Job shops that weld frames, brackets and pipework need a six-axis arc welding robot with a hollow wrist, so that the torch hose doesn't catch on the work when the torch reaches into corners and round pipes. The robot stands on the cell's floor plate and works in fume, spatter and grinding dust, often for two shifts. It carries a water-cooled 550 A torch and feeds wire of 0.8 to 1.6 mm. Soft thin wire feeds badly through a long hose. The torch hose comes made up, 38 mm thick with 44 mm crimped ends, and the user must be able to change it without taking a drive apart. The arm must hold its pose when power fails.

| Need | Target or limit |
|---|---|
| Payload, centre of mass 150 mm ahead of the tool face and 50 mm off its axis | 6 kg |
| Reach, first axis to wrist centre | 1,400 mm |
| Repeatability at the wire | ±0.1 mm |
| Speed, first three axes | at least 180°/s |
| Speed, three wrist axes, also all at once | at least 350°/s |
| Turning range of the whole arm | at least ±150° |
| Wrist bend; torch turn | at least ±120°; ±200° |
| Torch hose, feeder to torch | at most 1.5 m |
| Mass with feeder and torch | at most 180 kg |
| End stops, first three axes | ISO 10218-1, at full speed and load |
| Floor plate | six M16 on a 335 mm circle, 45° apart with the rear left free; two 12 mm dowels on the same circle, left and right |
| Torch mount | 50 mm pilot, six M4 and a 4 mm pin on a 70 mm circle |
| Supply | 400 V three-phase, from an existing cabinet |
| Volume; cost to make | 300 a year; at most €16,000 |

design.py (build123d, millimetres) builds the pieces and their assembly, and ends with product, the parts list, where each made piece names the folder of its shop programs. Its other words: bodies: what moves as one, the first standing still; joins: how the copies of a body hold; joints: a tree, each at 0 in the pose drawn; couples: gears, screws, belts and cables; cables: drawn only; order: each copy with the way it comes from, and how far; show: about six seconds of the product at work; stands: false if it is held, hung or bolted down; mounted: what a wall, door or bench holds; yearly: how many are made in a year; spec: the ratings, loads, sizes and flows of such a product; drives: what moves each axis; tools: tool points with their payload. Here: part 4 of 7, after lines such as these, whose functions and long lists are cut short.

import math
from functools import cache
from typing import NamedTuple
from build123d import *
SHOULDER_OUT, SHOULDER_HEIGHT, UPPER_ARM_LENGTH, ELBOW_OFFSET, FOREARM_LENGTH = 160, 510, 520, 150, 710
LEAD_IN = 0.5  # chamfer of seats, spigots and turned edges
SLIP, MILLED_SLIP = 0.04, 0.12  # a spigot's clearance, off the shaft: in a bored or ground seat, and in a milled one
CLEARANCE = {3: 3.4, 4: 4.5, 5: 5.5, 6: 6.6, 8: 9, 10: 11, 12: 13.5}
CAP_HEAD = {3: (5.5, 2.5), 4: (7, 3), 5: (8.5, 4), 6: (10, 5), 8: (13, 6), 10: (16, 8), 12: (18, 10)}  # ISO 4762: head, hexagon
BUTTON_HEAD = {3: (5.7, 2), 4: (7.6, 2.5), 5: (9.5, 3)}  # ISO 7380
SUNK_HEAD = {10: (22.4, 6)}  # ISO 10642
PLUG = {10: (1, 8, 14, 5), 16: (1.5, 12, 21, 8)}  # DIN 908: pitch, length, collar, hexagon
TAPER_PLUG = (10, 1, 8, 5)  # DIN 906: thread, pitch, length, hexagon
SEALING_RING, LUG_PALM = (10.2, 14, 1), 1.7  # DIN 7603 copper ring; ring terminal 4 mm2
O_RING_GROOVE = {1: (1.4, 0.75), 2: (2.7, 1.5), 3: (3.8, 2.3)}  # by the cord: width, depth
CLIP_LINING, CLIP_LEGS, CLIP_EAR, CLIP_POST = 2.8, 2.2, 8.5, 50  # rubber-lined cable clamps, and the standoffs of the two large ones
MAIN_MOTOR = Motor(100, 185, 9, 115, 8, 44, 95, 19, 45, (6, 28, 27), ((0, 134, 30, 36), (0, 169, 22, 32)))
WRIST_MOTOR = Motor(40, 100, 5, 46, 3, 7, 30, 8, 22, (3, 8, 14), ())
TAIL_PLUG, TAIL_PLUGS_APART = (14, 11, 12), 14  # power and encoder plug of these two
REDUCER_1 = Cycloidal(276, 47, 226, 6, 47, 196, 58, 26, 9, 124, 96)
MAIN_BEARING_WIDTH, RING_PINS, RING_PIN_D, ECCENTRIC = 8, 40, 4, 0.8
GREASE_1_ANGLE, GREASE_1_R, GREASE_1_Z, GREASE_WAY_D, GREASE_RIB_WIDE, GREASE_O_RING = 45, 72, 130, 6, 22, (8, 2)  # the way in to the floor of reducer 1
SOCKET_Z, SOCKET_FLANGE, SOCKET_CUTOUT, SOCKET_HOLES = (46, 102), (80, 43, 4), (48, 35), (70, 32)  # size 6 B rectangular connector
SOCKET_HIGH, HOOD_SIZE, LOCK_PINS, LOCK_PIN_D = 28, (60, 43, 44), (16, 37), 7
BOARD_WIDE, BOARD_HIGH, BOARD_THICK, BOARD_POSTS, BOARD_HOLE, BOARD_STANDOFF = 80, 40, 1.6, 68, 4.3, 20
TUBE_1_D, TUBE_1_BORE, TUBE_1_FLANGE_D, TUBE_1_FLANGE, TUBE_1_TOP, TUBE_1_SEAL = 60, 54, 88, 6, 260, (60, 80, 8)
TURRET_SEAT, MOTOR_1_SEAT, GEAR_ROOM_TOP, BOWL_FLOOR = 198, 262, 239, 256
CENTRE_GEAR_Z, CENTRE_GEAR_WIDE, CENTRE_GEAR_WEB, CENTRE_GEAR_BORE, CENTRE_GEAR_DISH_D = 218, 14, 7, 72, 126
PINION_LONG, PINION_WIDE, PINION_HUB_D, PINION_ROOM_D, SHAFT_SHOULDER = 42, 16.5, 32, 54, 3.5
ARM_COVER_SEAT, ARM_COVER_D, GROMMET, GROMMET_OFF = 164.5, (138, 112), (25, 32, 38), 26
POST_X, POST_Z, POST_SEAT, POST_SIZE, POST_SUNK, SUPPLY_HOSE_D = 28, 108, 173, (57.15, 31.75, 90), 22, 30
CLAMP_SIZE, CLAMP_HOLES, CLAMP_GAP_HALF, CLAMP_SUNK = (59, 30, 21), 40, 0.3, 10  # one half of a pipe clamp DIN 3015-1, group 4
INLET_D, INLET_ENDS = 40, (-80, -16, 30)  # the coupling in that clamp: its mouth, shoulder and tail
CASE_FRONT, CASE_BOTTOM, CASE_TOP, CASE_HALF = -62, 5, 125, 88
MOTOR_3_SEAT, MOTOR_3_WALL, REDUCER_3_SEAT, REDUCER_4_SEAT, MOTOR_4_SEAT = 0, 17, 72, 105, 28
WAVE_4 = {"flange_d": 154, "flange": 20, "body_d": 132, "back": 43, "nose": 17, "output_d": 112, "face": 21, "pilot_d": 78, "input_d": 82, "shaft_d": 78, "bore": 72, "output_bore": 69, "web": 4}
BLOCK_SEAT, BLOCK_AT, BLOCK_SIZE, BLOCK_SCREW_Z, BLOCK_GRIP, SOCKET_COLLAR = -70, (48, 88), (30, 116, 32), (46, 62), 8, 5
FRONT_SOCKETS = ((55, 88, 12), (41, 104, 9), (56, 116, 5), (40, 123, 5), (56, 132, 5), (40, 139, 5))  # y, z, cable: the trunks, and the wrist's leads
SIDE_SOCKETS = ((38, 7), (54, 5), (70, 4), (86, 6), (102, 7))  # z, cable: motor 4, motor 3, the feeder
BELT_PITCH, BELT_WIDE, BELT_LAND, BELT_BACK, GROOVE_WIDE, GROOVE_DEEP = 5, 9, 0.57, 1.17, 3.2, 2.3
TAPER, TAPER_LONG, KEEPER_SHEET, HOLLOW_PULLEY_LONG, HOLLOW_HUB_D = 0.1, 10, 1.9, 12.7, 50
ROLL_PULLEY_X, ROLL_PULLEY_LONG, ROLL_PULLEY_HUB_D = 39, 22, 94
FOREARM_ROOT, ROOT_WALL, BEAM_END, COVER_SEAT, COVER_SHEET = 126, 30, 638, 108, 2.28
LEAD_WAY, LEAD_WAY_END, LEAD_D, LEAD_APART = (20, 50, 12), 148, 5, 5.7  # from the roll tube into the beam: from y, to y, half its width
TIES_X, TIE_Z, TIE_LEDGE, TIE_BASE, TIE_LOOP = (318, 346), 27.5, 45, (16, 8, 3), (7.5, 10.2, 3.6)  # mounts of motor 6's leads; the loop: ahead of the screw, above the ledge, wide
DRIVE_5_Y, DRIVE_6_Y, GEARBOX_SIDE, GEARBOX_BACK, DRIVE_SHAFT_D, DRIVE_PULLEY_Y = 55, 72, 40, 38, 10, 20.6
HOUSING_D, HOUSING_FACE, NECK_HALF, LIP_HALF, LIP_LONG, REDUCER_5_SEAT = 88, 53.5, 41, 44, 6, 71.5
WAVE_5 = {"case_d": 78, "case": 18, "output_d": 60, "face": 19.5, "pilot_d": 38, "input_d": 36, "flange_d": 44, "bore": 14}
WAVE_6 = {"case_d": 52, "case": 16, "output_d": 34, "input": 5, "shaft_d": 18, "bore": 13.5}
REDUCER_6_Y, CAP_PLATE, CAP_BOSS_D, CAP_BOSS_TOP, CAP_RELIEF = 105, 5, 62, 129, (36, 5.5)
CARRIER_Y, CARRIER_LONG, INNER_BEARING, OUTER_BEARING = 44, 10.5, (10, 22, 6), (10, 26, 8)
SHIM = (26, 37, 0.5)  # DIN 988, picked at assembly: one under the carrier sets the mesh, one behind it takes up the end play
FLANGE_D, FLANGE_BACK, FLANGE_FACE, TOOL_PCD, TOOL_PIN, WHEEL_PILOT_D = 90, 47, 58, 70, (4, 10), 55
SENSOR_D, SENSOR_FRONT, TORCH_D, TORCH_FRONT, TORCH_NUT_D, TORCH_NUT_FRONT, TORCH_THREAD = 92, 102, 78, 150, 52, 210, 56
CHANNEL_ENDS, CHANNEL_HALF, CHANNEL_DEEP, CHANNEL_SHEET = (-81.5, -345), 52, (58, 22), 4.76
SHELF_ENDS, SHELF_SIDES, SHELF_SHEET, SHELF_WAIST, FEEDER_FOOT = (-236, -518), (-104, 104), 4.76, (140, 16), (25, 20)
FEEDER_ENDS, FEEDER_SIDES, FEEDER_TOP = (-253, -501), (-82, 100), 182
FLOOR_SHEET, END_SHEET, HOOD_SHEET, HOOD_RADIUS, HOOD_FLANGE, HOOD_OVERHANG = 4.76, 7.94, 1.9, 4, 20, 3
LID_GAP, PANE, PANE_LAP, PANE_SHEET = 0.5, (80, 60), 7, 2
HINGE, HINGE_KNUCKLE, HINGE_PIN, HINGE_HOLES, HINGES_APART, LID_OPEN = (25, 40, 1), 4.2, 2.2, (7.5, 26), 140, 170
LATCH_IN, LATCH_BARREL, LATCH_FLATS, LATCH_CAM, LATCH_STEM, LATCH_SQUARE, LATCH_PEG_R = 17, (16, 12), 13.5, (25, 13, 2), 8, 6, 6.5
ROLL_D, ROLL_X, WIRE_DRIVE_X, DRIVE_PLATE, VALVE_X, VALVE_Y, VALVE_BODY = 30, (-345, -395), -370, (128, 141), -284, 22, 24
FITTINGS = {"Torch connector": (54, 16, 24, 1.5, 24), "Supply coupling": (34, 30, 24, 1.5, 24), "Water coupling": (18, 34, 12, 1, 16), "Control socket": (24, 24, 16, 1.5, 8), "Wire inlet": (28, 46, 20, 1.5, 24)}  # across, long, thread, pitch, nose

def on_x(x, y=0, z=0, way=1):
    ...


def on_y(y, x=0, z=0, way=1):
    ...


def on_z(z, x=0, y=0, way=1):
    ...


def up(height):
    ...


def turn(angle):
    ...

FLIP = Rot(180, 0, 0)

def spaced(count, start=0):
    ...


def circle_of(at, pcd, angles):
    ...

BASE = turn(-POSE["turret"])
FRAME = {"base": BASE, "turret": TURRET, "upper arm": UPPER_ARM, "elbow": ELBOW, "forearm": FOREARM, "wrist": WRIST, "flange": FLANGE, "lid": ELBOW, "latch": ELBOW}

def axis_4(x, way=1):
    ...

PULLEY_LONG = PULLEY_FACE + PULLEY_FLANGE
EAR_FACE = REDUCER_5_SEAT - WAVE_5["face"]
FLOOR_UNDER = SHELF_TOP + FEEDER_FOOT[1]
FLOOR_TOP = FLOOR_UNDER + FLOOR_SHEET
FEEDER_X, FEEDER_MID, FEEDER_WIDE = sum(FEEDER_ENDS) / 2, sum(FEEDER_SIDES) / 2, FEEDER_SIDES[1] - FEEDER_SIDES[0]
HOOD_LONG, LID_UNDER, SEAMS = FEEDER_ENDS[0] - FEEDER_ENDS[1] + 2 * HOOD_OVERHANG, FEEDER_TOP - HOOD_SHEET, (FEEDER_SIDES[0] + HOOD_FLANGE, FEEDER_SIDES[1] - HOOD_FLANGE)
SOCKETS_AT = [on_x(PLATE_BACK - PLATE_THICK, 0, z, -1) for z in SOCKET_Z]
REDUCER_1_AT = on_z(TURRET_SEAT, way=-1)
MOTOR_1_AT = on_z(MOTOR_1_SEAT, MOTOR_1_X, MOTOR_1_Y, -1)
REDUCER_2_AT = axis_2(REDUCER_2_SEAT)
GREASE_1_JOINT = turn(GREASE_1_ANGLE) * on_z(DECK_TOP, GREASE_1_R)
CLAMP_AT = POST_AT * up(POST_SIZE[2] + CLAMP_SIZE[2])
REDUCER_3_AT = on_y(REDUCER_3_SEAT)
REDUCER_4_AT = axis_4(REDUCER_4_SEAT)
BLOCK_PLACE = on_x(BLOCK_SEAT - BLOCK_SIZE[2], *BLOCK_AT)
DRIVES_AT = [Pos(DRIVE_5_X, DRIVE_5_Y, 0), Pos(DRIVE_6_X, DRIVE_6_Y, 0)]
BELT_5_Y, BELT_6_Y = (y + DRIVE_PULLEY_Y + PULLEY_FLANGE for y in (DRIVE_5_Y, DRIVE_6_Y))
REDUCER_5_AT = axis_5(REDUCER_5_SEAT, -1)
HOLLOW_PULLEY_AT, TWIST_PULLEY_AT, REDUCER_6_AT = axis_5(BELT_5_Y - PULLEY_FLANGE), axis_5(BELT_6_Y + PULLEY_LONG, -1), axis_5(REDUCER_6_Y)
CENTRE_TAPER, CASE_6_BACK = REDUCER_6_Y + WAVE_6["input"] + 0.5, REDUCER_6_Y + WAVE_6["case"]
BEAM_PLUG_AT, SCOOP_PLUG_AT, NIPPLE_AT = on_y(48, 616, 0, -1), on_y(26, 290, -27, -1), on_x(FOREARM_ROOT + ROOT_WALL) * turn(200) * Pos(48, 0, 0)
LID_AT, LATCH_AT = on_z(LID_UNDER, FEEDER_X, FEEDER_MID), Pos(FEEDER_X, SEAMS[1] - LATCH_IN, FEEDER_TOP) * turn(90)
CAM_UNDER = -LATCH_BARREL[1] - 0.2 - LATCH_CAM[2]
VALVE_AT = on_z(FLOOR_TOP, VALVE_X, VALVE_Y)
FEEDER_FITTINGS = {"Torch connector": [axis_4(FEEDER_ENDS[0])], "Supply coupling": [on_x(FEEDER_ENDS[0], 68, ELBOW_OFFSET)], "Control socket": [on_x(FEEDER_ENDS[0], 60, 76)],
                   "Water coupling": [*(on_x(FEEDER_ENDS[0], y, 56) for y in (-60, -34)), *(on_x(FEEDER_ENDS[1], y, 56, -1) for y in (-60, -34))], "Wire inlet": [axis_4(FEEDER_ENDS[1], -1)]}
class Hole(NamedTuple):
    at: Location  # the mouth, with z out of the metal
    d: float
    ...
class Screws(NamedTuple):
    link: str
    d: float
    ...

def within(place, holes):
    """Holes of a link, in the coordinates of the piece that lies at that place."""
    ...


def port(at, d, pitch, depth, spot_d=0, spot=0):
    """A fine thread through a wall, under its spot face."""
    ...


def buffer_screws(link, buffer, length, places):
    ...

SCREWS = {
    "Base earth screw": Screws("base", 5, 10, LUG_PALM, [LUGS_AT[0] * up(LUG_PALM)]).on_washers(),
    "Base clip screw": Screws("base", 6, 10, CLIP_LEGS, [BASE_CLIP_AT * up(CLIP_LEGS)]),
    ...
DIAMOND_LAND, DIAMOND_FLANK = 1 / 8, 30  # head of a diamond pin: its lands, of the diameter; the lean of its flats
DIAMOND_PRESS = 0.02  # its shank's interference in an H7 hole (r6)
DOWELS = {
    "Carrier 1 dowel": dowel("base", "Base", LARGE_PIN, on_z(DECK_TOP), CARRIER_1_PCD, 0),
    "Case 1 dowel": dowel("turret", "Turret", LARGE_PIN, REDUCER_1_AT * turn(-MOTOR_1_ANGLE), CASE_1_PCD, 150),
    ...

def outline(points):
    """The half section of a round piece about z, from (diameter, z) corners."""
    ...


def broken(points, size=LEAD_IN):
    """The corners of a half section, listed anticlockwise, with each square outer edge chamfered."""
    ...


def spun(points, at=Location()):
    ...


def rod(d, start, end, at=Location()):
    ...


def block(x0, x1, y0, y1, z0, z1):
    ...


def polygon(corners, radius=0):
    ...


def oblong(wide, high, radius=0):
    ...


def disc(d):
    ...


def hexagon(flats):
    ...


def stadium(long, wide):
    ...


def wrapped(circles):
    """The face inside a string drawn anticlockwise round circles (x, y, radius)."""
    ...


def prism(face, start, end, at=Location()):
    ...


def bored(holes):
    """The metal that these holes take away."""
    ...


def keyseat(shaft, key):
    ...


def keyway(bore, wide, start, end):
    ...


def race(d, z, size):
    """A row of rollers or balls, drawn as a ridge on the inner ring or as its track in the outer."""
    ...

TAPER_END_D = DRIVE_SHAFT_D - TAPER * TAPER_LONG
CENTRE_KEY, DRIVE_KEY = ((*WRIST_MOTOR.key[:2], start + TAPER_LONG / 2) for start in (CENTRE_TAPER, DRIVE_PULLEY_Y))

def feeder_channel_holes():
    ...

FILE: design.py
def bent_channel(half, deep, sheet, radius):
    """The section of a channel with its back on y = 0 and its legs toward -y."""
    with BuildSketch() as shape:
        for less, mode in ((0, Mode.ADD), (sheet, Mode.SUBTRACT)):
            with Locations((0, -deep)):
                RectangleRounded(2 * (half - less), 2 * (deep - less), radius + sheet - less, mode=mode)
        with Locations((0, -2 * deep)):
            Rectangle(3 * half, 2 * deep, mode=Mode.SUBTRACT)
    return shape.sketch.face()


def make_feeder_channel():
    (front, rear), (deep, shallow) = CHANNEL_ENDS, CHANNEL_DEEP
    with BuildPart() as channel:
        extrude(on_x(rear, 0, CASE_BOTTOM) * bent_channel(CHANNEL_HALF, deep, CHANNEL_SHEET, CHANNEL_SHEET), front - rear, dir=(1, 0, 0))
        add(prism(polygon([(rear, CASE_BOTTOM - shallow), (rear, CASE_BOTTOM - deep), (front, CASE_BOTTOM - deep)]), -60, 60, on_y(0, way=-1)), mode=Mode.SUBTRACT)
        add(bored(feeder_channel_holes()), mode=Mode.SUBTRACT)
    return channel.part


def feeder_shelf_holes():
    return SCREWS["Feeder shelf screw"].clearance() + SCREWS["Feeder foot screw"].clearance()


def make_feeder_shelf():
    with BuildPart() as shelf:
        with BuildSketch(Plane((sum(SHELF_ENDS) / 2, 0, CASE_BOTTOM))) as shape:
            RectangleRounded(SHELF_ENDS[0] - SHELF_ENDS[1], SHELF_SIDES[1] - SHELF_SIDES[0], 22)
            with Locations((-42, 0)):
                RectangleRounded(110, 70, 20, mode=Mode.SUBTRACT)
            with Locations([(0, y) for y in SHELF_SIDES]):
                SlotOverall(SHELF_WAIST[0], 2 * SHELF_WAIST[1], mode=Mode.SUBTRACT)
            fillet([v for v in shape.vertices() if abs(abs(v.X) - SHELF_WAIST[0] / 2) < 1e-6], 12)
        extrude(amount=SHELF_SHEET)
        add(bored(feeder_shelf_holes()), mode=Mode.SUBTRACT)
    return shelf.part


def feeder_floor_holes():
    return [h for name in ("Feeder floor screw", "Feeder mount screw", "Wire drive screw", "Gas valve screw") for h in SCREWS[name].clearance()]


def make_feeder_floor():
    with BuildPart() as floor:
        extrude(on_z(FLOOR_UNDER, sum(FEEDER_ENDS) / 2, FEEDER_MID) * oblong(FEEDER_ENDS[0] - FEEDER_ENDS[1], FEEDER_WIDE - 2 * HOOD_SHEET - 0.6, 2), FLOOR_SHEET)
        add(bored(feeder_floor_holes()), mode=Mode.SUBTRACT)
    return floor.part


def feeder_end_holes(end):
    fittings = [h for name, places in FEEDER_FITTINGS.items() for at in places for h in port(at, *FITTINGS[name][2:4], END_SHEET)]
    return [h for h in fittings + SCREWS["Feeder front screw"].tapped(END_SHEET) + SCREWS["Feeder floor screw"].tapped() + SCREWS["Feeder hood screw"].tapped() if abs(h.at.position.X - end) < END_SHEET]


def feeder_end(x):
    with BuildSketch() as shape:
        with Locations((FEEDER_MID, (FLOOR_TOP + LID_UNDER) / 2)):
            Rectangle(FEEDER_WIDE - 2 * HOOD_SHEET, LID_UNDER - FLOOR_TOP)
        fillet(shape.vertices().group_by(Axis.Y)[-1], HOOD_RADIUS + 1)
    return on_x(x) * shape.sketch.face()


def make_feeder_front():
    face = feeder_end(FEEDER_ENDS[0] - END_SHEET)
    with BuildPart() as plate:
        extrude(face, END_SHEET)
        add(bored(feeder_end_holes(FEEDER_ENDS[0])), mode=Mode.SUBTRACT)
    return plate.part


def make_feeder_back():
    face = feeder_end(FEEDER_ENDS[1])
    with BuildPart() as plate:
        extrude(face, END_SHEET)
        add(bored(feeder_end_holes(FEEDER_ENDS[1])), mode=Mode.SUBTRACT)
    return plate.part


def feeder_wall_holes(far):
    return SCREWS["Feeder hood screw"].clearance(5)[6 * far:6 * far + 6] + (SCREWS["Hood hinge screw"].clearance() + SCREWS["Feeder wall screw"].clearance()) * (not far)


def feeder_wall(far):
    """A side wall, whose flange reaches to the lid."""
    with BuildPart() as wall:
        extrude(on_x(FEEDER_X - HOOD_LONG / 2, FEEDER_MID, FEEDER_TOP) * bent_channel(FEEDER_WIDE / 2, FEEDER_TOP - FLOOR_UNDER, HOOD_SHEET, HOOD_RADIUS), HOOD_LONG, dir=(1, 0, 0))
        split(bisect_by=Plane(on_y(SEAMS[far] + (LID_GAP if far else -LID_GAP), way=1 if far else -1)))
        add(bored(feeder_wall_holes(far)), mode=Mode.SUBTRACT)
    return wall.part


def make_feeder_hood():
    return feeder_wall(False)


def make_feeder_side():
    return feeder_wall(True)


def latch_section(play=0):
    return (disc(LATCH_BARREL[0] + play) & oblong(2 * LATCH_BARREL[0], LATCH_FLATS + play)).face()


def make_feeder_lid():
    with BuildPart() as lid:
        with BuildSketch():
            RectangleRounded(HOOD_LONG, SEAMS[1] - SEAMS[0] - 2 * LID_GAP, 2)
            RectangleRounded(*PANE, 3, mode=Mode.SUBTRACT)
            with Locations((0, SEAMS[1] - LATCH_IN - FEEDER_MID)):
                add(turn(90) * latch_section(0.3), mode=Mode.SUBTRACT)
        extrude(amount=HOOD_SHEET)
        add(bored(within(LID_AT, SCREWS["Lid hinge screw"].clearance())), mode=Mode.SUBTRACT)
    return lid.part


def make_feeder_window():
    with BuildPart() as window:
        extrude(oblong(*(side + 2 * PANE_LAP for side in PANE), 5), PANE_SHEET)
    return window.part


# ---------------------------------------------------------------- bought: standard parts

@cache
def make_round(*points):
    with BuildPart() as part:
        revolve(outline(points), Axis.Z)
    return part.part


@cache
def make_screw(head, d, length):
    across, flats = (CAP_HEAD if head == "ISO4762" else BUTTON_HEAD)[d]
    crown = [(across, 0.9 * d), (0.9 * across, d), (0, d)] if head == "ISO4762" else [(across, 0.08 * d), (0.9 * across, 0.22 * d), (0.7 * across, 0.42 * d), (0.42 * across, 0.55 * d), (0, 0.55 * d)]
    tip = min(0.12 * d, 0.6)
    with BuildPart() as screw:
        revolve(outline([(0, -length), (d - 2 * tip, -length), (d, tip - length), (d, 0), (across, 0), *crown]), Axis.Z)
        extrude(up(crown[-1][1]) * hexagon(flats), -0.55 * crown[-1][1], mode=Mode.SUBTRACT)
    return screw.part


@cache
def make_sunk_screw(d, length):
    across, flats = SUNK_HEAD[d]
    with BuildPart() as screw:
        revolve(outline([(0, -length), (0.8 * d, -length), (d, 0.1 * d - length), (d, (d - across) / 2), (across, 0), (0, 0)]), Axis.Z)
        extrude(hexagon(flats), -0.4 * d, mode=Mode.SUBTRACT)
    return screw.part


@cache
def make_set_screw(d, length):
    with BuildPart() as screw:
        revolve(outline([(0, -length), (0.78 * d, -length), (d, 0.11 * d - length), (d, 0), (0, 0)]), Axis.Z)
        extrude(hexagon(d / 2), -0.6 * d, mode=Mode.SUBTRACT)
    return screw.part


@cache
def make_nut(d, flats, high):
    with BuildPart() as nut:
        with BuildSketch():
            add(hexagon(flats))
            Circle(d / 2, mode=Mode.SUBTRACT)
        extrude(amount=high)
    return nut.part


@cache
def make_plug(d):
    _, length, collar, flats = PLUG[d]
    with BuildPart() as plug:
        revolve(outline(broken([(0, -length), (d, -length), (d, 0), (collar, 0), (collar, 3), (0, 3)])), Axis.Z)
        extrude(up(3) * hexagon(flats), -flats, mode=Mode.SUBTRACT)
    return plug.part


@cache
def make_taper_plug():
    d, _, length, flats = TAPER_PLUG
    with BuildPart() as plug:
        revolve(outline(broken([(0, -length), (d, -length), (d, 0), (0, 0)])), Axis.Z)
        extrude(hexagon(flats), -length / 2, mode=Mode.SUBTRACT)
    return plug.part


@cache
def make_fitting(across, long, thread, bore, nose=8):
    """A gland or coupling: thread, hexagon and sleeve."""
    with BuildPart() as fitting:
        revolve(outline(broken([(bore, -nose), (thread, -nose), (thread, 0), (0.92 * across, 0), (0.92 * across, 0.8 * long), (0.74 * across, long), (bore, long)])), Axis.Z)
        extrude(Face(hexagon(0.95 * across).outer_wire(), [Wire.make_circle(0.4 * across)]), 0.25 * long, dir=(0, 0, 1))
    return fitting.part


@cache
def make_key(wide, long):
    with BuildPart() as key:
        extrude(stadium(long, wide), wide)
    return key.part


def make_dowel(d, length):
    return make_round(*broken([(0, 0), (d, 0), (d, length), (0, length)], 0.1 * d))


@cache
def make_diamond_pin(d, length, shank):
    """A round shank, and a head that four flats relieve down to two lands, on y."""
    foot, head, end, lean = d + DIAMOND_PRESS, d - SLIP, 0.1 * d, math.tan(math.radians(DIAMOND_FLANK))
    half = DIAMOND_LAND * d / 2 + lean * math.sqrt(head ** 2 - (DIAMOND_LAND * d) ** 2) / 2
    with BuildPart() as pin:
        revolve(outline([(0, 0), (foot - 2 * end, 0), (foot, end), (foot, shank), (head, shank), (head, length - end), (head - 2 * end, length), (0, length)]), Axis.Z)
        with BuildSketch(Plane.XY.offset(shank)):
            Circle(d)
            Polygon((half, 0), (0, half / lean), (-half, 0), (0, -half / lean), align=None, mode=Mode.SUBTRACT)
        extrude(amount=length - shank, mode=Mode.SUBTRACT)
    return pin.part


@cache
def make_buffer(size):
    with BuildPart() as buffer:
        extrude(oblong(size.long, size.thick, 1.5), size.high)
        add(bored(buffer_screws("", size, 0, [Location()]).sunk(size.high - size.grip, CAP_HEAD[size.screw][0] + 0.5)), mode=Mode.SUBTRACT)
    return buffer.part


def make_washer(bore, outer, thick):
    return make_round((bore, 0), (outer, 0), (outer, thick), (bore, thick))


def make_o_ring(bore, cord):
    with BuildPart() as ring:
        Torus((bore + cord) / 2, cord / 2)
    return ring.part


def make_seal(d, outer, wide):
    """With the lip as moulded: it presses on the shaft."""
    h = outer - d
    return make_round((d + 0.2 * h, 0), (outer - 0.6, 0), (outer, 0.5), (outer, wide - 0.5), (outer - 0.6, wide), (d + 0.72 * h, wide), (d + 0.68 * h, 0.3 * wide), (d + 0.32 * h, 0.3 * wide), (d + 0.2 * h, 0.95 * wide), (d - 0.1 * h, 0.72 * wide))


def make_inner_ring(bore, outer, wide, roller=0):
    d = bore + 0.32 * (outer - bore)
    return make_round(*broken([(bore, 0), (d, 0), *race(d, wide / 2, roller) * bool(roller), (d, wide), (bore, wide)], 0.2))


def make_outer_ring(bore, outer, wide, roller=0):
    d, shoulder = bore + 0.32 * (outer - bore) + 0.06, outer - 0.32 * (outer - bore)
    return make_round(*broken([(shoulder, 0), (outer, 0), (outer, wide), (shoulder, wide), (shoulder, wide - 0.3), (d, wide - 0.3), *race(d, wide / 2, roller)[::-1] * bool(roller), (d, 0.3), (shoulder, 0.3)], 0.2))


def make_grommet():
    bore, waist, lip = GROMMET
    with BuildPart() as grommet:
        with BuildSketch(Plane.XZ) as side:
            Polygon([(d / 2, z) for d, z in ((bore, -4), (lip, -4), (lip, -2), (waist, -2), (waist, 0), (lip, 0), (lip, 2), (bore, 2))], align=None)
            fillet(side.vertices().group_by(Axis.X)[-1], 0.8)
            fillet(side.vertices().group_by(Axis.X)[0], 0.4)
        revolve(axis=Axis.Z)
    return grommet.part


@cache
def make_tie_mount():
    """A saddle about its screw, with the tie drawn round two leads that run along x."""
    (long, wide, thick), (ahead, above, strap) = TIE_BASE, TIE_LOOP
    loop = on_x(ahead - strap / 2, 0, above) * turn(90)
    with BuildPart() as mount:
        extrude(Pos(long / 2 - wide / 2, 0, 0) * stadium(long, wide), thick)
        add(block(ahead - strap / 2, ahead + strap / 2, -LEAD_D / 2, LEAD_D / 2, 0, above))
        extrude(loop * stadium(2 * LEAD_D + 2.6, LEAD_D + 2.4), strap)
        extrude(loop * stadium(2 * LEAD_D + 0.2, LEAD_D), strap, mode=Mode.SUBTRACT)
        add(rod(CLEARANCE[3], 0, thick), mode=Mode.SUBTRACT)
    return mount.part


@cache
def make_clip(d, wide, screw):
    """A cable clamp about its screw: the bundle runs along y."""
    centre = on_y(0, -d / 2 - CLIP_EAR, d / 2 + CLIP_LINING)
    with BuildPart() as clip:
        add([rod(d + 2 * CLIP_LINING - 0.1, -wide / 2, wide / 2, centre), block(-d / 2 - CLIP_EAR, wide / 2, -wide / 2, wide / 2, 0, CLIP_LEGS)])
        add([rod(d, -wide, wide, centre), rod(screw + 0.4, 0, CLIP_LEGS)], mode=Mode.SUBTRACT)
    return clip.part


def make_clip_post():
    with BuildPart() as post:
        extrude(hexagon(10), CLIP_POST)
        add(rod(6, -10, 0))
        add(rod(6, CLIP_POST - 12, CLIP_POST), mode=Mode.SUBTRACT)
    return post.part


def make_lug():
    with BuildPart() as lug:
        extrude(Pos(2.75, 0, 0) * stadium(14, 8.5), LUG_PALM)
        add(rod(4.8, 8.75, 15.75, on_x(0, 0, 2.45)))
        add([rod(5.3, 0, LUG_PALM), rod(3.1, 10, 16, on_x(0, 0, 2.45))], mode=Mode.SUBTRACT)
    return lug.part


def make_standoff():
    with BuildPart() as standoff:
        extrude(hexagon(7), BOARD_STANDOFF)
        add([rod(4, 0, 8), rod(4, BOARD_STANDOFF - 8, BOARD_STANDOFF)], mode=Mode.SUBTRACT)
    return standoff.part


def make_nipple():
    with BuildPart() as nipple:
        revolve(outline([(0, -5.5), (6, -5.5), (6, 3), (4.6, 4.5), (4.6, 6), (6.5, 7.5), (4, 10.5), (0, 10.5)]), Axis.Z)
        extrude(hexagon(7), 3)
    return nipple.part


@cache
def make_belt(teeth, first, second, centres):
    """An endless belt round a pulley at the origin and one on +x, with a tooth on -x."""
    r1, r2 = (n * BELT_PITCH / math.tau for n in (first, second))
    a = math.asin((r1 - r2) / centres)
    wrap, run, length = r1 * (math.pi / 2 + a), centres * math.cos(a), teeth * BELT_PITCH

    def spot(s, inside):
        way, s = (1, s) if s <= length / 2 else (-1, length - s)
        t = math.pi - s / r1 if s < wrap else math.pi / 2 - a if s < wrap + run else (length / 2 - s) / r2
        x, r = (0, r1) if s < wrap + run else (centres, r2)
        along = s - wrap if wrap <= s < wrap + run else 0
        return x + (r - inside) * math.cos(t) + along * math.cos(a), way * ((r - inside) * math.sin(t) - along * math.sin(a))

    tooth = ((-1.5, BELT_LAND - 0.02), (-0.7, BELT_LAND + 2), (0.7, BELT_LAND + 2), (1.5, BELT_LAND - 0.02))
    inner = Wire.make_polygon([spot((k * BELT_PITCH + u) % length, depth) for k in range(teeth) for u, depth in tooth])
    with BuildPart() as belt:
        extrude(Face(wrapped([(0, 0, r1 + BELT_BACK), (centres, 0, r2 + BELT_BACK)]).outer_wire(), [inner]), BELT_WIDE, dir=(0, 0, 1))
    return belt.part


def lock_pin(z):
    return rod(LOCK_PIN_D, -HOOD_SIZE[0] / 2 - 3, HOOD_SIZE[0] / 2 + 3, on_x(0, 0, z))


def make_socket():
    with BuildPart() as socket:
        extrude(oblong(*SOCKET_FLANGE[:2], 4), SOCKET_FLANGE[2])
        extrude(oblong(HOOD_SIZE[0], HOOD_SIZE[1] - 2, 5), SOCKET_HIGH)
        extrude(oblong(SOCKET_CUTOUT[0] - 2, SOCKET_CUTOUT[1] - 2, 2), -14)
        add(lock_pin(LOCK_PINS[0]))
        extrude(up(SOCKET_HIGH) * oblong(46, 29, 2), -14, mode=Mode.SUBTRACT)
        add(bored(within(SOCKETS_AT[0], SCREWS["Socket screw"].clearance()[:4])), mode=Mode.SUBTRACT)
    return socket.part


def make_hood_plug():
    with BuildPart() as hood:
        extrude(up(SOCKET_HIGH) * oblong(*HOOD_SIZE[:2], 6), HOOD_SIZE[2], taper=4)
        fillet(hood.edges().group_by(Axis.Z)[-1], 2.5)
        extrude(up(SOCKET_HIGH) * oblong(46, 29, 2), -14)
        add(spun(broken([(0, 0), (30, 0), (30, 8), (25, 8), (25, 18), (0, 18)], 1.5), up(SOCKET_HIGH + HOOD_SIZE[2])))
        add(lock_pin(LOCK_PINS[1]))
    return hood.part


def make_socket_lever():
    """It holds the pins of socket and hood together."""
    inner, side = HOOD_SIZE[0] / 2 + 0.5, HOOD_SIZE[1] / 2 + 1.5
    with BuildPart() as lever:
        extrude(on_x(-inner - 2) * polygon([(-7, LOCK_PINS[0] - 6.5), (6, LOCK_PINS[0] - 6.5), (side + 3, SOCKET_HIGH - 3), (side + 3, LOCK_PINS[1] + 6.5), (-7, LOCK_PINS[1] + 6.5)], 2), 2 * inner + 4)
        add(block(-inner, inner, -10, side, 0, 60), mode=Mode.SUBTRACT)
        extrude([on_x(-inner - 2, -10, z) * stadium(20 + LOCK_PIN_D, LOCK_PIN_D) for z in LOCK_PINS], 2 * inner + 4, mode=Mode.SUBTRACT)
    return lever.part


def make_clamp_half():
    with BuildPart() as half:
        extrude(up(CLAMP_GAP_HALF) * oblong(*CLAMP_SIZE[:2], 6), CLAMP_SIZE[2] - CLAMP_GAP_HALF)
        add(rod(SUPPLY_HOSE_D, -20, 20, on_y(0)), mode=Mode.SUBTRACT)
        add(bored(within(CLAMP_AT, SCREWS["Hose clamp screw"].sunk(CLAMP_SUNK))), mode=Mode.SUBTRACT)
    return half.part


def make_supply_inlet():
    mouth, shoulder, tail = INLET_ENDS
    return make_round(*broken([(24, mouth), (INLET_D, mouth), (INLET_D, shoulder), (SUPPLY_HOSE_D, shoulder), (SUPPLY_HOSE_D, tail), (6, tail), (6, mouth + 35), (24, mouth + 35)], 1))


SIDE_SOCKET_X = 7  # from the block's back


def make_junction_block():
    with BuildPart() as junction:
        extrude(oblong(*BLOCK_SIZE[:2], 2), BLOCK_SIZE[2])
        add([rod(d + 3, 0, SOCKET_COLLAR, on_z(BLOCK_SIZE[2], y - BLOCK_AT[0], z - BLOCK_AT[1])) for y, z, d in FRONT_SOCKETS])
        add([rod(d + 2, 0, SOCKET_COLLAR, on_x(-BLOCK_SIZE[0] / 2, z - BLOCK_AT[1], SIDE_SOCKET_X, -1)) for z, d in SIDE_SOCKETS])
        add(bored(within(BLOCK_PLACE, SCREWS["Junction block screw"].sunk(BLOCK_SIZE[2] - BLOCK_GRIP))), mode=Mode.SUBTRACT)
    return junction.part


@cache
def make_hinge_leaf(side):
    """The fixed leaf lies toward -x, with the outer knuckles and the pin; the moving one toward +x."""
    (wide, long, thick), axis, third = HINGE, on_y(0, 0, HINGE_KNUCKLE / 2), HINGE[1] / 6
    knuckles = [(-third + 0.1, third - 0.1)] if side > 0 else [(-long / 2, -third), (third, long / 2)]
    with BuildPart() as leaf:
        add(block(*sorted((side * (HINGE_KNUCKLE / 2 + 0.2), side * wide / 2)), -long / 2, long / 2, 0, thick))
        add([part for ends in knuckles for part in (rod(HINGE_KNUCKLE, *ends, axis), block(*sorted((side * 0.5, side * wide / 2)), *ends, 0, thick))])
        if side > 0:
            add(rod(HINGE_PIN + 0.06, -long, long, axis), mode=Mode.SUBTRACT)
        else:
            add(rod(HINGE_PIN, -long / 2, long / 2, axis))
        add([rod(CLEARANCE[3], 0, thick, Pos(side * HINGE_HOLES[0], way * HINGE_HOLES[1] / 2, 0)) for way in (-1, 1)], mode=Mode.SUBTRACT)
    return leaf.part


def make_latch_body():
    with BuildPart() as body:
        extrude(disc(LATCH_BARREL[0] + 4), 2)
        extrude(latch_section(), LATCH_BARREL[1], dir=(0, 0, -1))
        add(rod(LATCH_STEM + 0.06, -LATCH_BARREL[1], 2), mode=Mode.SUBTRACT)
        with BuildSketch(Plane.XY.offset(2)):
            SlotArc(Edge.make_circle(LATCH_PEG_R, start_angle=0, end_angle=90), 2.06)  # the quarter turn
        extrude(amount=-1.5, mode=Mode.SUBTRACT)
    return body.part


def make_latch_knob():
    with BuildPart() as knob:
        extrude(up(2.05) * disc(LATCH_BARREL[0] + 2), 2)
        extrude(up(4.05) * stadium(30, 5), 10)  # wing
        add([rod(LATCH_STEM, CAM_UNDER + LATCH_CAM[2], 2.05), rod(2, 0.8, 2.05, Pos(LATCH_PEG_R, 0, 0))])
        extrude(up(CAM_UNDER + 0.1) * oblong(LATCH_SQUARE, LATCH_SQUARE, 1.5), LATCH_CAM[2])
        add(bored(within(LATCH_AT, SCREWS["Latch screw"].tapped())), mode=Mode.SUBTRACT)
    return knob.part


def make_latch_cam():
    """Cranked, so that its tip lies under the flange of the far wall."""
    (reach, wide, thick), tip = LATCH_CAM, -HOOD_SHEET - 0.03
    with BuildPart() as cam:
        extrude(on_y(wide / 2, way=-1) * polygon([(-wide / 2, CAM_UNDER), (14, CAM_UNDER), (14, tip - thick), (reach, tip - thick), (reach, tip), (14 - thick, tip), (14 - thick, CAM_UNDER + thick), (-wide / 2, CAM_UNDER + thick)]), wide)
        extrude(up(CAM_UNDER) * oblong(LATCH_SQUARE + 0.04, LATCH_SQUARE + 0.04, 1.5), thick, mode=Mode.SUBTRACT)
    return cam.part


TORCH_NOSE, INLET_NOSE = FEEDER_ENDS[0] - FITTINGS["Torch connector"][4], FEEDER_ENDS[1] + FITTINGS["Wire inlet"][4]


def make_feeder_foot():
    d, high = FEEDER_FOOT
    return make_round((6, 0), (d, 0), (d, 2), (d - 2, high / 2), (d, high - 2), (d, high), (6, high), (6, high - 6), (0, high - 6), (0, 6), (6, 6))


def make_gas_valve():
    with BuildPart() as valve:
        extrude(oblong(VALVE_BODY, VALVE_BODY, 2), VALVE_BODY)
        extrude(up(VALVE_BODY) * oblong(22, 28, 4), 30)  # coil
        add(rod(6, -VALVE_BODY, VALVE_BODY, on_y(0, 0, VALVE_BODY / 2)))  # hose barbs
        add(bored(within(VALVE_AT, SCREWS["Gas valve screw"].tapped())), mode=Mode.SUBTRACT)
    return valve.part


def make_wire_drive():
    """The rolls lie flat under the lid, and all that is live stands 15 clear of the case."""
    (low, high), pinch = DRIVE_PLATE, ROLL_D / 2 + 0.1
    with BuildPart() as drive:
        extrude(on_z(FLOOR_TOP, WIRE_DRIVE_X, -10) * oblong(130, 64, 5), 12)
        extrude(on_z(FLOOR_TOP, WIRE_DRIVE_X, -10) * oblong(110, 14, 3), low - FLOOR_TOP)  # insulating stand
        extrude(on_z(low, WIRE_DRIVE_X, -4) * oblong(124, 80, 5), high - low)
        add([rod(64, low - 62, low, Pos(WIRE_DRIVE_X, 12, 0)), rod(58, WIRE_DRIVE_X - 75, WIRE_DRIVE_X + 50, on_x(0, 54, 98))])  # worm gear and motor
        add([spun([(0, high - ELBOW_OFFSET), (10, high - ELBOW_OFFSET), (10, -6), (ROLL_D, -6), (ROLL_D, -0.6), (ROLL_D - 1.2, 0), (ROLL_D, 0.6), (ROLL_D, 6), (10, 6), (10, 8), (0, 8)], on_z(ELBOW_OFFSET, x, side * pinch))
             for x in ROLL_X for side in (-1, 1)])  # feed rolls
        add([part for x in ROLL_X for part in (block(x - 8, x + 8, -44, -7, ELBOW_OFFSET + 7, ELBOW_OFFSET + 13), rod(10, high, ELBOW_OFFSET + 7, Pos(x, -38, 0)))])  # pressure arms
        add([rod(10, start, end, axis_4(0)).fuse(block(inner - 4, inner + 4, -7, 7, high, ELBOW_OFFSET + 7)) for start, end, inner in
             ((ROLL_X[0] + 18, TORCH_NOSE - 1, ROLL_X[0] + 28), (INLET_NOSE + 1, ROLL_X[1] - 18, ROLL_X[1] - 28))])  # wire guides
        add(rod(2, FEEDER_ENDS[1], FEEDER_ENDS[0], axis_4(0)), mode=Mode.SUBTRACT)
        add(bored(SCREWS["Wire drive screw"].tapped()), mode=Mode.SUBTRACT)
    return drive.part


# ---------------------------------------------------------------- bought: drives

def motor_section(motor):
    side = motor.frame - 4 * (motor.frame > 80)
    flutes = [turn(a) * Pos(motor.pcd / 2 - CAP_HEAD[motor.screw][0] / 2 - 0.7 + 20, 0, 0) * oblong(40, motor.flute, 3) for a in spaced(4, 45)]
    return oblong(side, side).cut(*flutes).face()


def motor_parts(motor):
    """Where stator, brake and encoder end, behind the flange."""
    return [-round(share * motor.length) for share in (0.62, 0.82, 1)]


@cache
def make_stator(motor):
    end, journal = motor_parts(motor)[0], motor.shaft + 4
    with BuildPart() as stator:
        extrude(oblong(motor.frame, motor.frame), -motor.flange)
        add(rod(motor.pcd + CAP_HEAD[motor.screw][0] + 3, -motor.flange, 0), mode=Mode.INTERSECT)
        extrude(up(-motor.flange) * motor_section(motor), end + motor.flange, dir=(0, 0, 1))
        add(spun(broken([(0, 0), (motor.pilot - SLIP, 0), (motor.pilot - SLIP, 3), (0, 3)])))
        if motor.frame > 80:  # cooling grooves
            add([rod(3, end + 6, -motor.flange - 8, turn(a) * Pos(motor.frame / 2 - 2, y, 0)) for a in spaced(4) for y in (-12, 0, 12)], mode=Mode.SUBTRACT)
        add([rod(0.55 * motor.frame, end + 8, -14), rod(journal + 0.04, end, 3)], mode=Mode.SUBTRACT)
        add([rod(CLEARANCE[motor.screw], -motor.flange, 0, at) for at in circle_of(Location(), motor.pcd, spaced(4, 45))], mode=Mode.SUBTRACT)
    return stator.part


@cache
def make_brake(motor):
    start, end, _ = motor_parts(motor)
    with BuildPart() as brake:
        extrude(up(end) * motor_section(motor), start - end, dir=(0, 0, 1))
        add([rod(0.62 * motor.frame, start - 7, start - 3), rod(motor.shaft + 2, end, start)], mode=Mode.SUBTRACT)
    return brake.part


@cache
def make_encoder(motor):
    _, start, end = motor_parts(motor)
    with BuildPart() as encoder:
        extrude(up(end) * motor_section(motor), start - end, dir=(0, 0, 1))
        chamfer(encoder.edges().group_by(Axis.Z)[0], 0.015 * motor.frame)
        add(rod(0.55 * motor.frame, end + 6, start), mode=Mode.SUBTRACT)
    return encoder.part


@cache
def make_motor_plugs(motor):
    side = motor.frame / 2 - 2 * (motor.frame > 80)
    with BuildPart() as plugs:
        for angle, behind, wide, high in motor.plugs:
            at = turn(angle) * on_x(side, 0, -behind)
            extrude(at * oblong(wide, wide, 3), 0.6 * high)
            add(spun(broken([(0, 0), (0.8 * wide, 0), (0.8 * wide, high), (0, high)], 1), at))
        if not motor.plugs:
            extrude(up(-motor.length) * oblong(TAIL_PLUG[0], TAIL_PLUGS_APART + TAIL_PLUG[1], 2), -3)
            extrude([Pos(0, side * TAIL_PLUGS_APART / 2, -motor.length) * oblong(*TAIL_PLUG[:2], 2) for side in (-1, 1)], -TAIL_PLUG[2])
    return plugs.part


@cache
def make_rotor(motor):
    stator, brake, _ = motor_parts(motor)
    shaft, journal, core, lining = motor.shaft - 0.01, motor.shaft + 4, 0.55 * motor.frame - 1, 0.62 * motor.frame - 2
    with BuildPart() as rotor:
        revolve(outline([(0, brake - 7), (0.45 * motor.frame, brake - 7), (0.45 * motor.frame, brake - 5), (shaft, brake - 5), (shaft, stator - 6.8), (lining, stator - 6.8), (lining, stator - 3.2), (shaft, stator - 3.2), (shaft, stator + 1),
                         (journal, stator + 1), (journal, stator + 8.05), (core, stator + 8.05), (core, -14.05), (journal, -14.05), (journal, SHAFT_SHOULDER), (shaft, SHAFT_SHOULDER),
                         (shaft, motor.reach - LEAD_IN), (shaft - 2 * LEAD_IN, motor.reach), (0, motor.reach)]), Axis.Z)
        add(keyseat(motor.shaft, motor.key), mode=Mode.SUBTRACT)
        if motor is MAIN_MOTOR:
            add(bored(unit_holes("rotor")), mode=Mode.SUBTRACT)
    return rotor.part

def unit_holes(part):
    """The screw holes of bought units, in their own coordinates."""
    def of(place, link, name, how):
        return within(FRAME[SCREWS[name].link].inverse() * FRAME[link] * place, how(SCREWS[name]))

    def socket(place, link, name):
        return within(FRAME[DOWELS[name].link].inverse() * FRAME[link] * place, [DOWELS[name].socket()])

    tapped, plain = Screws.tapped, Screws.clearance
    return {
        "rotor": lambda: of(MOTOR_1_AT, "turret", "Pinion screw", tapped),
        "case 1": lambda: of(REDUCER_1_AT, "turret", "Case 1 screw", lambda s: s.sunk(REDUCER_1.flange - s.grip)) + socket(REDUCER_1_AT, "turret", "Case 1 dowel"),
        "carrier 1": lambda: of(REDUCER_1_AT, "turret", "Carrier 1 screw", tapped) + socket(REDUCER_1_AT, "turret", "Carrier 1 dowel")
        + within(REDUCER_1_AT, [Hole(BASE * GREASE_1_JOINT * FLIP, GREASE_WAY_D, REDUCER_1.plate)]),
        "input 1": lambda: of(REDUCER_1_AT, "turret", "Centre gear screw", tapped),
        "case 2": lambda: of(REDUCER_2_AT, "turret", "Case 2 screw", plain) + socket(REDUCER_2_AT, "turret", "Case 2 dowel"),
        "carrier 2": lambda: of(REDUCER_2_AT, "turret", "Carrier 2 screw", tapped) + socket(REDUCER_2_AT, "turret", "Carrier 2 dowel"),
        "case 3": lambda: [h for name in ("Case 3 screw", "Stop 3 screw") for h in of(REDUCER_3_AT, "elbow", name, plain)] + socket(REDUCER_3_AT, "elbow", "Case 3 dowel"),
        "carrier 3": lambda: of(REDUCER_3_AT, "elbow", "Carrier 3 screw", tapped) + socket(REDUCER_3_AT, "elbow", "Carrier 3 dowel"),
        "case 4": lambda: of(REDUCER_4_AT, "elbow", "Case 4 screw", plain) + of(REDUCER_4_AT, "elbow", "Motor bracket screw", tapped) + socket(REDUCER_4_AT, "elbow", "Case 4 dowel"),
        "output 4": lambda: of(REDUCER_4_AT, "elbow", "Forearm screw", lambda s: s.sunk(WAVE_4["face"] + WAVE_4["back"] - s.grip, 9)) + socket(REDUCER_4_AT, "elbow", "Output 4 dowel")
        + within(REDUCER_4_AT, [Hole(up(ELBOW_OFFSET) * NIPPLE_AT * up(-ROOT_WALL), 3, 18)]),  # the nipple's grease goes in here
        "case 5": lambda: of(REDUCER_5_AT, "forearm", "Case 5 screw", lambda s: s.sunk(WAVE_5["case"] - s.grip, 6)) + socket(REDUCER_5_AT, "forearm", "Case 5 dowel"),
        "output 5": lambda: of(REDUCER_5_AT, "forearm", "Wrist body screw", tapped) + socket(REDUCER_5_AT, "forearm", "Output 5 dowel"),
        "input 5": lambda: of(REDUCER_5_AT, "forearm", "Hollow pulley screw", lambda s: s.tapped(5.1)),
        "case 6": lambda: of(REDUCER_6_AT, "forearm", "Case 6 screw", tapped),
        "gearbox": lambda: of(DRIVES_AT[0], "forearm", "Wrist motor screw", tapped)[:4] + of(DRIVES_AT[0], "forearm", "Gearbox screw", tapped)[:2],
        "gearbox output": lambda: of(DRIVES_AT[0] * on_y(0), "forearm", "Keeper screw", tapped)[:1],
        "bevel wheel": lambda: of(on_x(0), "flange", "Bevel wheel screw", tapped) + socket(on_x(0), "flange", "Bevel wheel dowel"),
        "sensor": lambda: of(on_x(0), "flange", "Collision sensor screw", lambda s: s.sunk(SENSOR_FRONT - FLANGE_FACE - s.grip, 7.6))
        + socket(on_x(0), "flange", "Tool dowel") + within(on_x(0), [Hole(on_x(SENSOR_FRONT), TORCH_THREAD, 15, "tap through", 1.5)]),
    }[part]()


def cycloidal_levels(unit):
    """The carrier's back, the two ends of the discs."""
    back = 2 - unit.back
    return back, back + MAIN_BEARING_WIDTH, unit.face - unit.plate


# The O-rings of the grease rooms, in the reducers' grooves: bore, cord, z. The motors' flanges are bedded in flange sealant
O_RINGS = {1: (228, 3, O_RING_GROOVE[3][1] / 2), 2: (145, 2, -6), 3: (110, 2, -3.5), "tube": (TUBE_1_D - 2, 3, REDUCER_1.face - 6),
           5: (54, 1, WAVE_5["face"] - O_RING_GROOVE[1][1] / 2)}


def o_ring_groove(name):
    bore, cord, z = O_RINGS[name]
    wide, deep = O_RING_GROOVE[cord]
    across, high = (wide, deep) if name in (1, 5) else (deep, wide)
    outer = (TUBE_1_D if name == "tube" else bore) + 2 * across
    return spun([(bore, z - high / 2), (outer, z - high / 2), (outer, z + high / 2), (bore, z + high / 2)])


def o_ring(name):
    bore, cord, z = O_RINGS[name]
    return up(z) * make_o_ring(bore, cord)


def make_cycloidal_case(unit, number):
    _, first, last = cycloidal_levels(unit)
    seat, ring, spigot = unit.carrier_d + 2 * unit.bearing, unit.carrier_d + 3, unit.spigot_d - SLIP
    nose = [(unit.spigot_d, unit.flange), (unit.spigot_d, unit.nose), (seat, unit.nose)] if unit.nose > unit.flange else [(seat, unit.flange)]
    with BuildPart() as case:
        revolve(outline(broken([(seat, -unit.back), (spigot, -unit.back), (spigot, 0), (unit.flange_d, 0), (unit.flange_d, unit.flange), *nose, (seat, last), (ring, last), (ring, first), (seat, first)])), Axis.Z)
        add(o_ring_groove(number), mode=Mode.SUBTRACT)
        add([rod(RING_PIN_D, first + 1, last - 1, at) for at in circle_of(Location(), ring, spaced(RING_PINS))])
        add(bored(unit_holes(f"case {number}")), mode=Mode.SUBTRACT)
    return case.part


def make_cycloidal_carrier(unit, number):
    back, first, last = cycloidal_levels(unit)
    d, bore, half = unit.carrier_d - SLIP, unit.input_d + 0.06, MAIN_BEARING_WIDTH / 2
    centre = [(TUBE_1_D + 0.3, unit.face), (TUBE_1_D + 0.3, last), (bore, last)] if unit is REDUCER_1 else [(0, unit.face), (0, last), (bore, last)]
    with BuildPart() as carrier:
        revolve(outline(broken([(bore, back), (d, back), *race(d, back + half, 2), (d, first), (unit.waist_d, first), (unit.waist_d, last), (d, last), *race(d, last + half, 2), (d, unit.face),
                                *centre, *race(bore, last - 8, 3)[::-1]])), Axis.Z)
        add(bored(unit_holes(f"carrier {number}")), mode=Mode.SUBTRACT)
        if unit is REDUCER_1:  # a groove leads the grease from its port to the ring of pins
            groove = REDUCER_1_AT.inverse() * BASE * turn(GREASE_1_ANGLE) * block(GREASE_1_R, d, -GREASE_WAY_D / 2, GREASE_WAY_D / 2, TURRET_SEAT - last - 2, TURRET_SEAT - last)
            add([o_ring_groove("tube"), groove], mode=Mode.SUBTRACT)
    return carrier.part


def make_main_bearing(unit):
    outer = unit.carrier_d + 2 * unit.bearing
    return make_round((unit.carrier_d, 0), (outer, 0), (outer, MAIN_BEARING_WIDTH), (unit.carrier_d, MAIN_BEARING_WIDTH), *race(unit.carrier_d, MAIN_BEARING_WIDTH / 2, 2)[::-1])


def cycloid(radius, t):
    """A point of the curve that rolls in a ring of pins of that radius, with one lobe less than pins."""
    n, pin = RING_PINS, RING_PIN_D / 2 + 0.02
    lean = math.atan2(math.sin((1 - n) * t), radius / (ECCENTRIC * n) - math.cos((1 - n) * t))
    return radius * math.cos(t) - pin * math.cos(t + lean) - ECCENTRIC * math.cos(n * t), radius * math.sin(t) - pin * math.sin(t + lean) - ECCENTRIC * math.sin(n * t)


@cache
def make_cycloidal_disc(unit):
    _, first, last = cycloidal_levels(unit)
    steps = 8 * (RING_PINS - 1)
    rim = [cycloid((unit.carrier_d + 3) / 2, math.tau * k / steps) for k in range(steps + 1)]
    with BuildPart() as lobed:
        with BuildSketch():
            with BuildLine():
                for k in range(0, steps, 2):
                    ThreePointArc(*rim[k:k + 3])
            make_face()
            Circle(unit.waist_d / 2 + ECCENTRIC + 0.1, mode=Mode.SUBTRACT)
        extrude(amount=(last - first) / 2 - 0.5)
    return lobed.part


def cycloidal_discs_at(unit):
    _, first, last = cycloidal_levels(unit)
    return [Pos(ECCENTRIC, 0, first), turn(180) * Pos(ECCENTRIC, 0, (first + last) / 2 + 0.5)]


def main_bearings_at(unit):
    back, _, last = cycloidal_levels(unit)
    return [up(back), up(last)]


def make_output_seal(unit):
    return make_seal(unit.carrier_d, unit.carrier_d + 2 * unit.bearing, 5)


def output_seal_at(unit):
    return up(unit.nose) * FLIP


def make_hollow_input():
    last, face, pilot = cycloidal_levels(REDUCER_1)[2], TURRET_SEAT - CENTRE_GEAR_Z, CENTRE_GEAR_BORE - SLIP
    with BuildPart() as shaft:
        revolve(outline(broken([(TUBE_1_D + 4, face - 5), (pilot, face - 5), (pilot, face), (REDUCER_1.input_d, face), *race(REDUCER_1.input_d, last - 8, 3), (REDUCER_1.input_d, last - 1), (TUBE_1_D + 4, last - 1)])), Axis.Z)
        add(bored(unit_holes("input 1")), mode=Mode.SUBTRACT)
    return shaft.part


def make_input_shaft(unit, motor, seat):
    """Drawn from the motor's flange, which lies so far behind the reducer's seat."""
    last = cycloidal_levels(unit)[2] + seat
    with BuildPart() as shaft:
        revolve(outline(broken([(motor.shaft, 5), (unit.input_d, 5), *race(unit.input_d, last - 8, 3), (unit.input_d, last - 1), (0, last - 1), (0, motor.reach + 1), (motor.shaft, motor.reach + 1)])), Axis.Z)
        add(keyway(motor.shaft, motor.key[0], 5, motor.reach + 1), mode=Mode.SUBTRACT)
    return shaft.part


def make_wave_4_case():
    w, bore = WAVE_4, WAVE_4["output_d"] + 0.06
    with BuildPart() as case:
        revolve(outline(broken([(bore, -w["back"]), (w["body_d"], -w["back"]), (w["body_d"], -w["flange"]), (w["flange_d"], -w["flange"]), (w["flange_d"], 0), (w["body_d"] - SLIP, 0), (w["body_d"] - SLIP, w["nose"]),
                                (bore, w["nose"]), *race(bore, 6, 4)[::-1]])), Axis.Z)
        add(bored(unit_holes("case 4")), mode=Mode.SUBTRACT)
    return case.part


def make_wave_4_output():
    w, bore, pilot = WAVE_4, WAVE_4["input_d"] + 0.06, WAVE_4["pilot_d"] - SLIP
    with BuildPart() as output:
        revolve(outline(broken([(bore, 2 - w["back"]), (w["output_d"], 2 - w["back"]), *race(w["output_d"], 6, 4), (w["output_d"], w["face"]), (pilot, w["face"]), (pilot, w["face"] + 3), (w["output_bore"], w["face"] + 3),
                                (w["output_bore"], w["web"]), (bore, w["web"]), *race(bore, -18, 2.5)[::-1]])), Axis.Z)
        add(bored(unit_holes("output 4")), mode=Mode.SUBTRACT)
    return output.part


def make_wave_4_input():
    w, shoulder = WAVE_4, ROLL_PULLEY_X + ROLL_PULLEY_LONG - REDUCER_4_SEAT
    return make_round(*broken([(w["bore"], shoulder - 20), (w["shaft_d"] - SLIP, shoulder - 20), (w["shaft_d"] - SLIP, shoulder), (w["input_d"], shoulder), *race(w["input_d"], -18, 2.5), (w["input_d"], 3), (w["bore"], 3)]))


def make_wave_5_case():
    w, bore = WAVE_5, WAVE_5["output_d"] + 0.06
    with BuildPart() as case:
        revolve(outline(broken([(bore, 0), (w["case_d"] - SLIP, 0), (w["case_d"] - SLIP, w["case"]), (bore, w["case"]), *race(bore, 10, 2.5)[::-1]])), Axis.Z)
        add(bored(unit_holes("case 5")), mode=Mode.SUBTRACT)
    return case.part


def make_wave_5_output():
    w, bore, floor = WAVE_5, WAVE_5["input_d"] + 0.06, WAVE_5["face"] - (CARRIER_Y + CARRIER_LONG + SHIM[2] - EAR_FACE)
    with BuildPart() as output:
        revolve(outline(broken([(bore, 1), (w["output_d"], 1), *race(w["output_d"], 10, 2.5), (w["output_d"], w["face"]), (w["pilot_d"], w["face"]), (w["pilot_d"], floor), (w["bore"], floor), (w["bore"], 14), (bore, 14),
                                *race(bore, 6, 2)[::-1]])), Axis.Z)
        add([*bored(unit_holes("output 5")), o_ring_groove(5)], mode=Mode.SUBTRACT)
    return output.part


def make_wave_5_input():
    w, end = WAVE_5, REDUCER_5_SEAT - HOLLOW_PULLEY_AT.position.Y - 1.5
    flange, journal = w["flange_d"] - SLIP, w["input_d"] - SLIP
    with BuildPart() as shaft:
        revolve(outline(broken([(w["bore"], end), (flange, end), (flange, -0.5), (journal, -0.5), *race(journal, 6, 2), (journal, 13.5), (w["bore"], 13.5)])), Axis.Z)
        add(bored(unit_holes("input 5")), mode=Mode.SUBTRACT)
    return shaft.part


def make_wave_6_case():
    w, bore = WAVE_6, WAVE_6["output_d"] + 0.06
    with BuildPart() as case:
        revolve(outline(broken([(bore, 0), (w["case_d"] - SLIP, 0), (w["case_d"] - SLIP, w["case"]), (bore, w["case"]), *race(bore, w["input"] / 2, 1.5)[::-1]])), Axis.Z)
        add(bored(unit_holes("case 6")), mode=Mode.SUBTRACT)
    return case.part


def make_wave_6_output():
    """The centre shaft carries it on a taper, and it floats along the axis in the case."""
    start = CENTRE_TAPER - REDUCER_6_Y
    with BuildPart() as output:
        revolve(outline(broken([(DRIVE_SHAFT_D, start), (WAVE_6["output_d"], start), (WAVE_6["output_d"], start + PULLEY_LONG), (DRIVE_SHAFT_D - TAPER * PULLEY_LONG, start + PULLEY_LONG)], 0.3)), Axis.Z)
        add(keyway(DRIVE_SHAFT_D, CENTRE_KEY[0], start, start + PULLEY_LONG), mode=Mode.SUBTRACT)
    return output.part


def make_wave_6_input():
    w, end, shoulder = WAVE_6, BELT_6_Y - REDUCER_6_Y, BELT_6_Y + PULLEY_LONG - REDUCER_6_Y
    return make_round(*broken([(w["bore"], end), (w["shaft_d"] - SLIP, end), (w["shaft_d"] - SLIP, shoulder), (w["output_d"], shoulder), *race(w["output_d"], w["input"] / 2, 1.5), (w["output_d"], w["input"]), (w["bore"], w["input"])], 0.3))


@cache
def make_gearbox_housing():
    half = GEARBOX_SIDE / 2
    with BuildPart() as housing:
        extrude(on_x(-GEARBOX_BACK) * oblong(GEARBOX_SIDE, GEARBOX_SIDE, 1.5), GEARBOX_BACK + half)
        add(spun([(0, 0), (WRIST_MOTOR.pilot, 0), (WRIST_MOTOR.pilot, 3.5), (16.06, 3.5), *race(16.06, 12, 2), (16.06, GEARBOX_BACK - 4), (0, GEARBOX_BACK - 4)], on_x(-GEARBOX_BACK)), mode=Mode.SUBTRACT)
        add([rod(DRIVE_SHAFT_D + 0.04, -18, half, on_y(0)), rod(31, -14.05, -7.5, on_y(0))], mode=Mode.SUBTRACT)
        add(bored(unit_holes("gearbox")), mode=Mode.SUBTRACT)
    return housing.part


@cache
def make_gearbox_input():
    motor = WRIST_MOTOR
    with BuildPart() as shaft:
        revolve(outline([(motor.shaft, 4.5), (16, 4.5), *race(16, 12, 2), (16, GEARBOX_BACK - 6), (0, GEARBOX_BACK - 6), (0, motor.reach + 1), (motor.shaft, motor.reach + 1)]), Axis.Z)
        add(keyway(motor.shaft, motor.key[0], 4.5, motor.reach + 1), mode=Mode.SUBTRACT)
    return shaft.part


@cache
def make_gearbox_output():
    d = DRIVE_SHAFT_D
    with BuildPart() as shaft:
        revolve(outline([(0, -17.95), (d, -17.95), (d, -14), (30, -14), (30, -8.2), (d, -8.2), (d, DRIVE_PULLEY_Y), (TAPER_END_D, DRIVE_PULLEY_Y + TAPER_LONG), (0, DRIVE_PULLEY_Y + TAPER_LONG)]), Axis.Z)
        add([keyseat(d, DRIVE_KEY), *bored(unit_holes("gearbox output"))], mode=Mode.SUBTRACT)
    return shaft.part
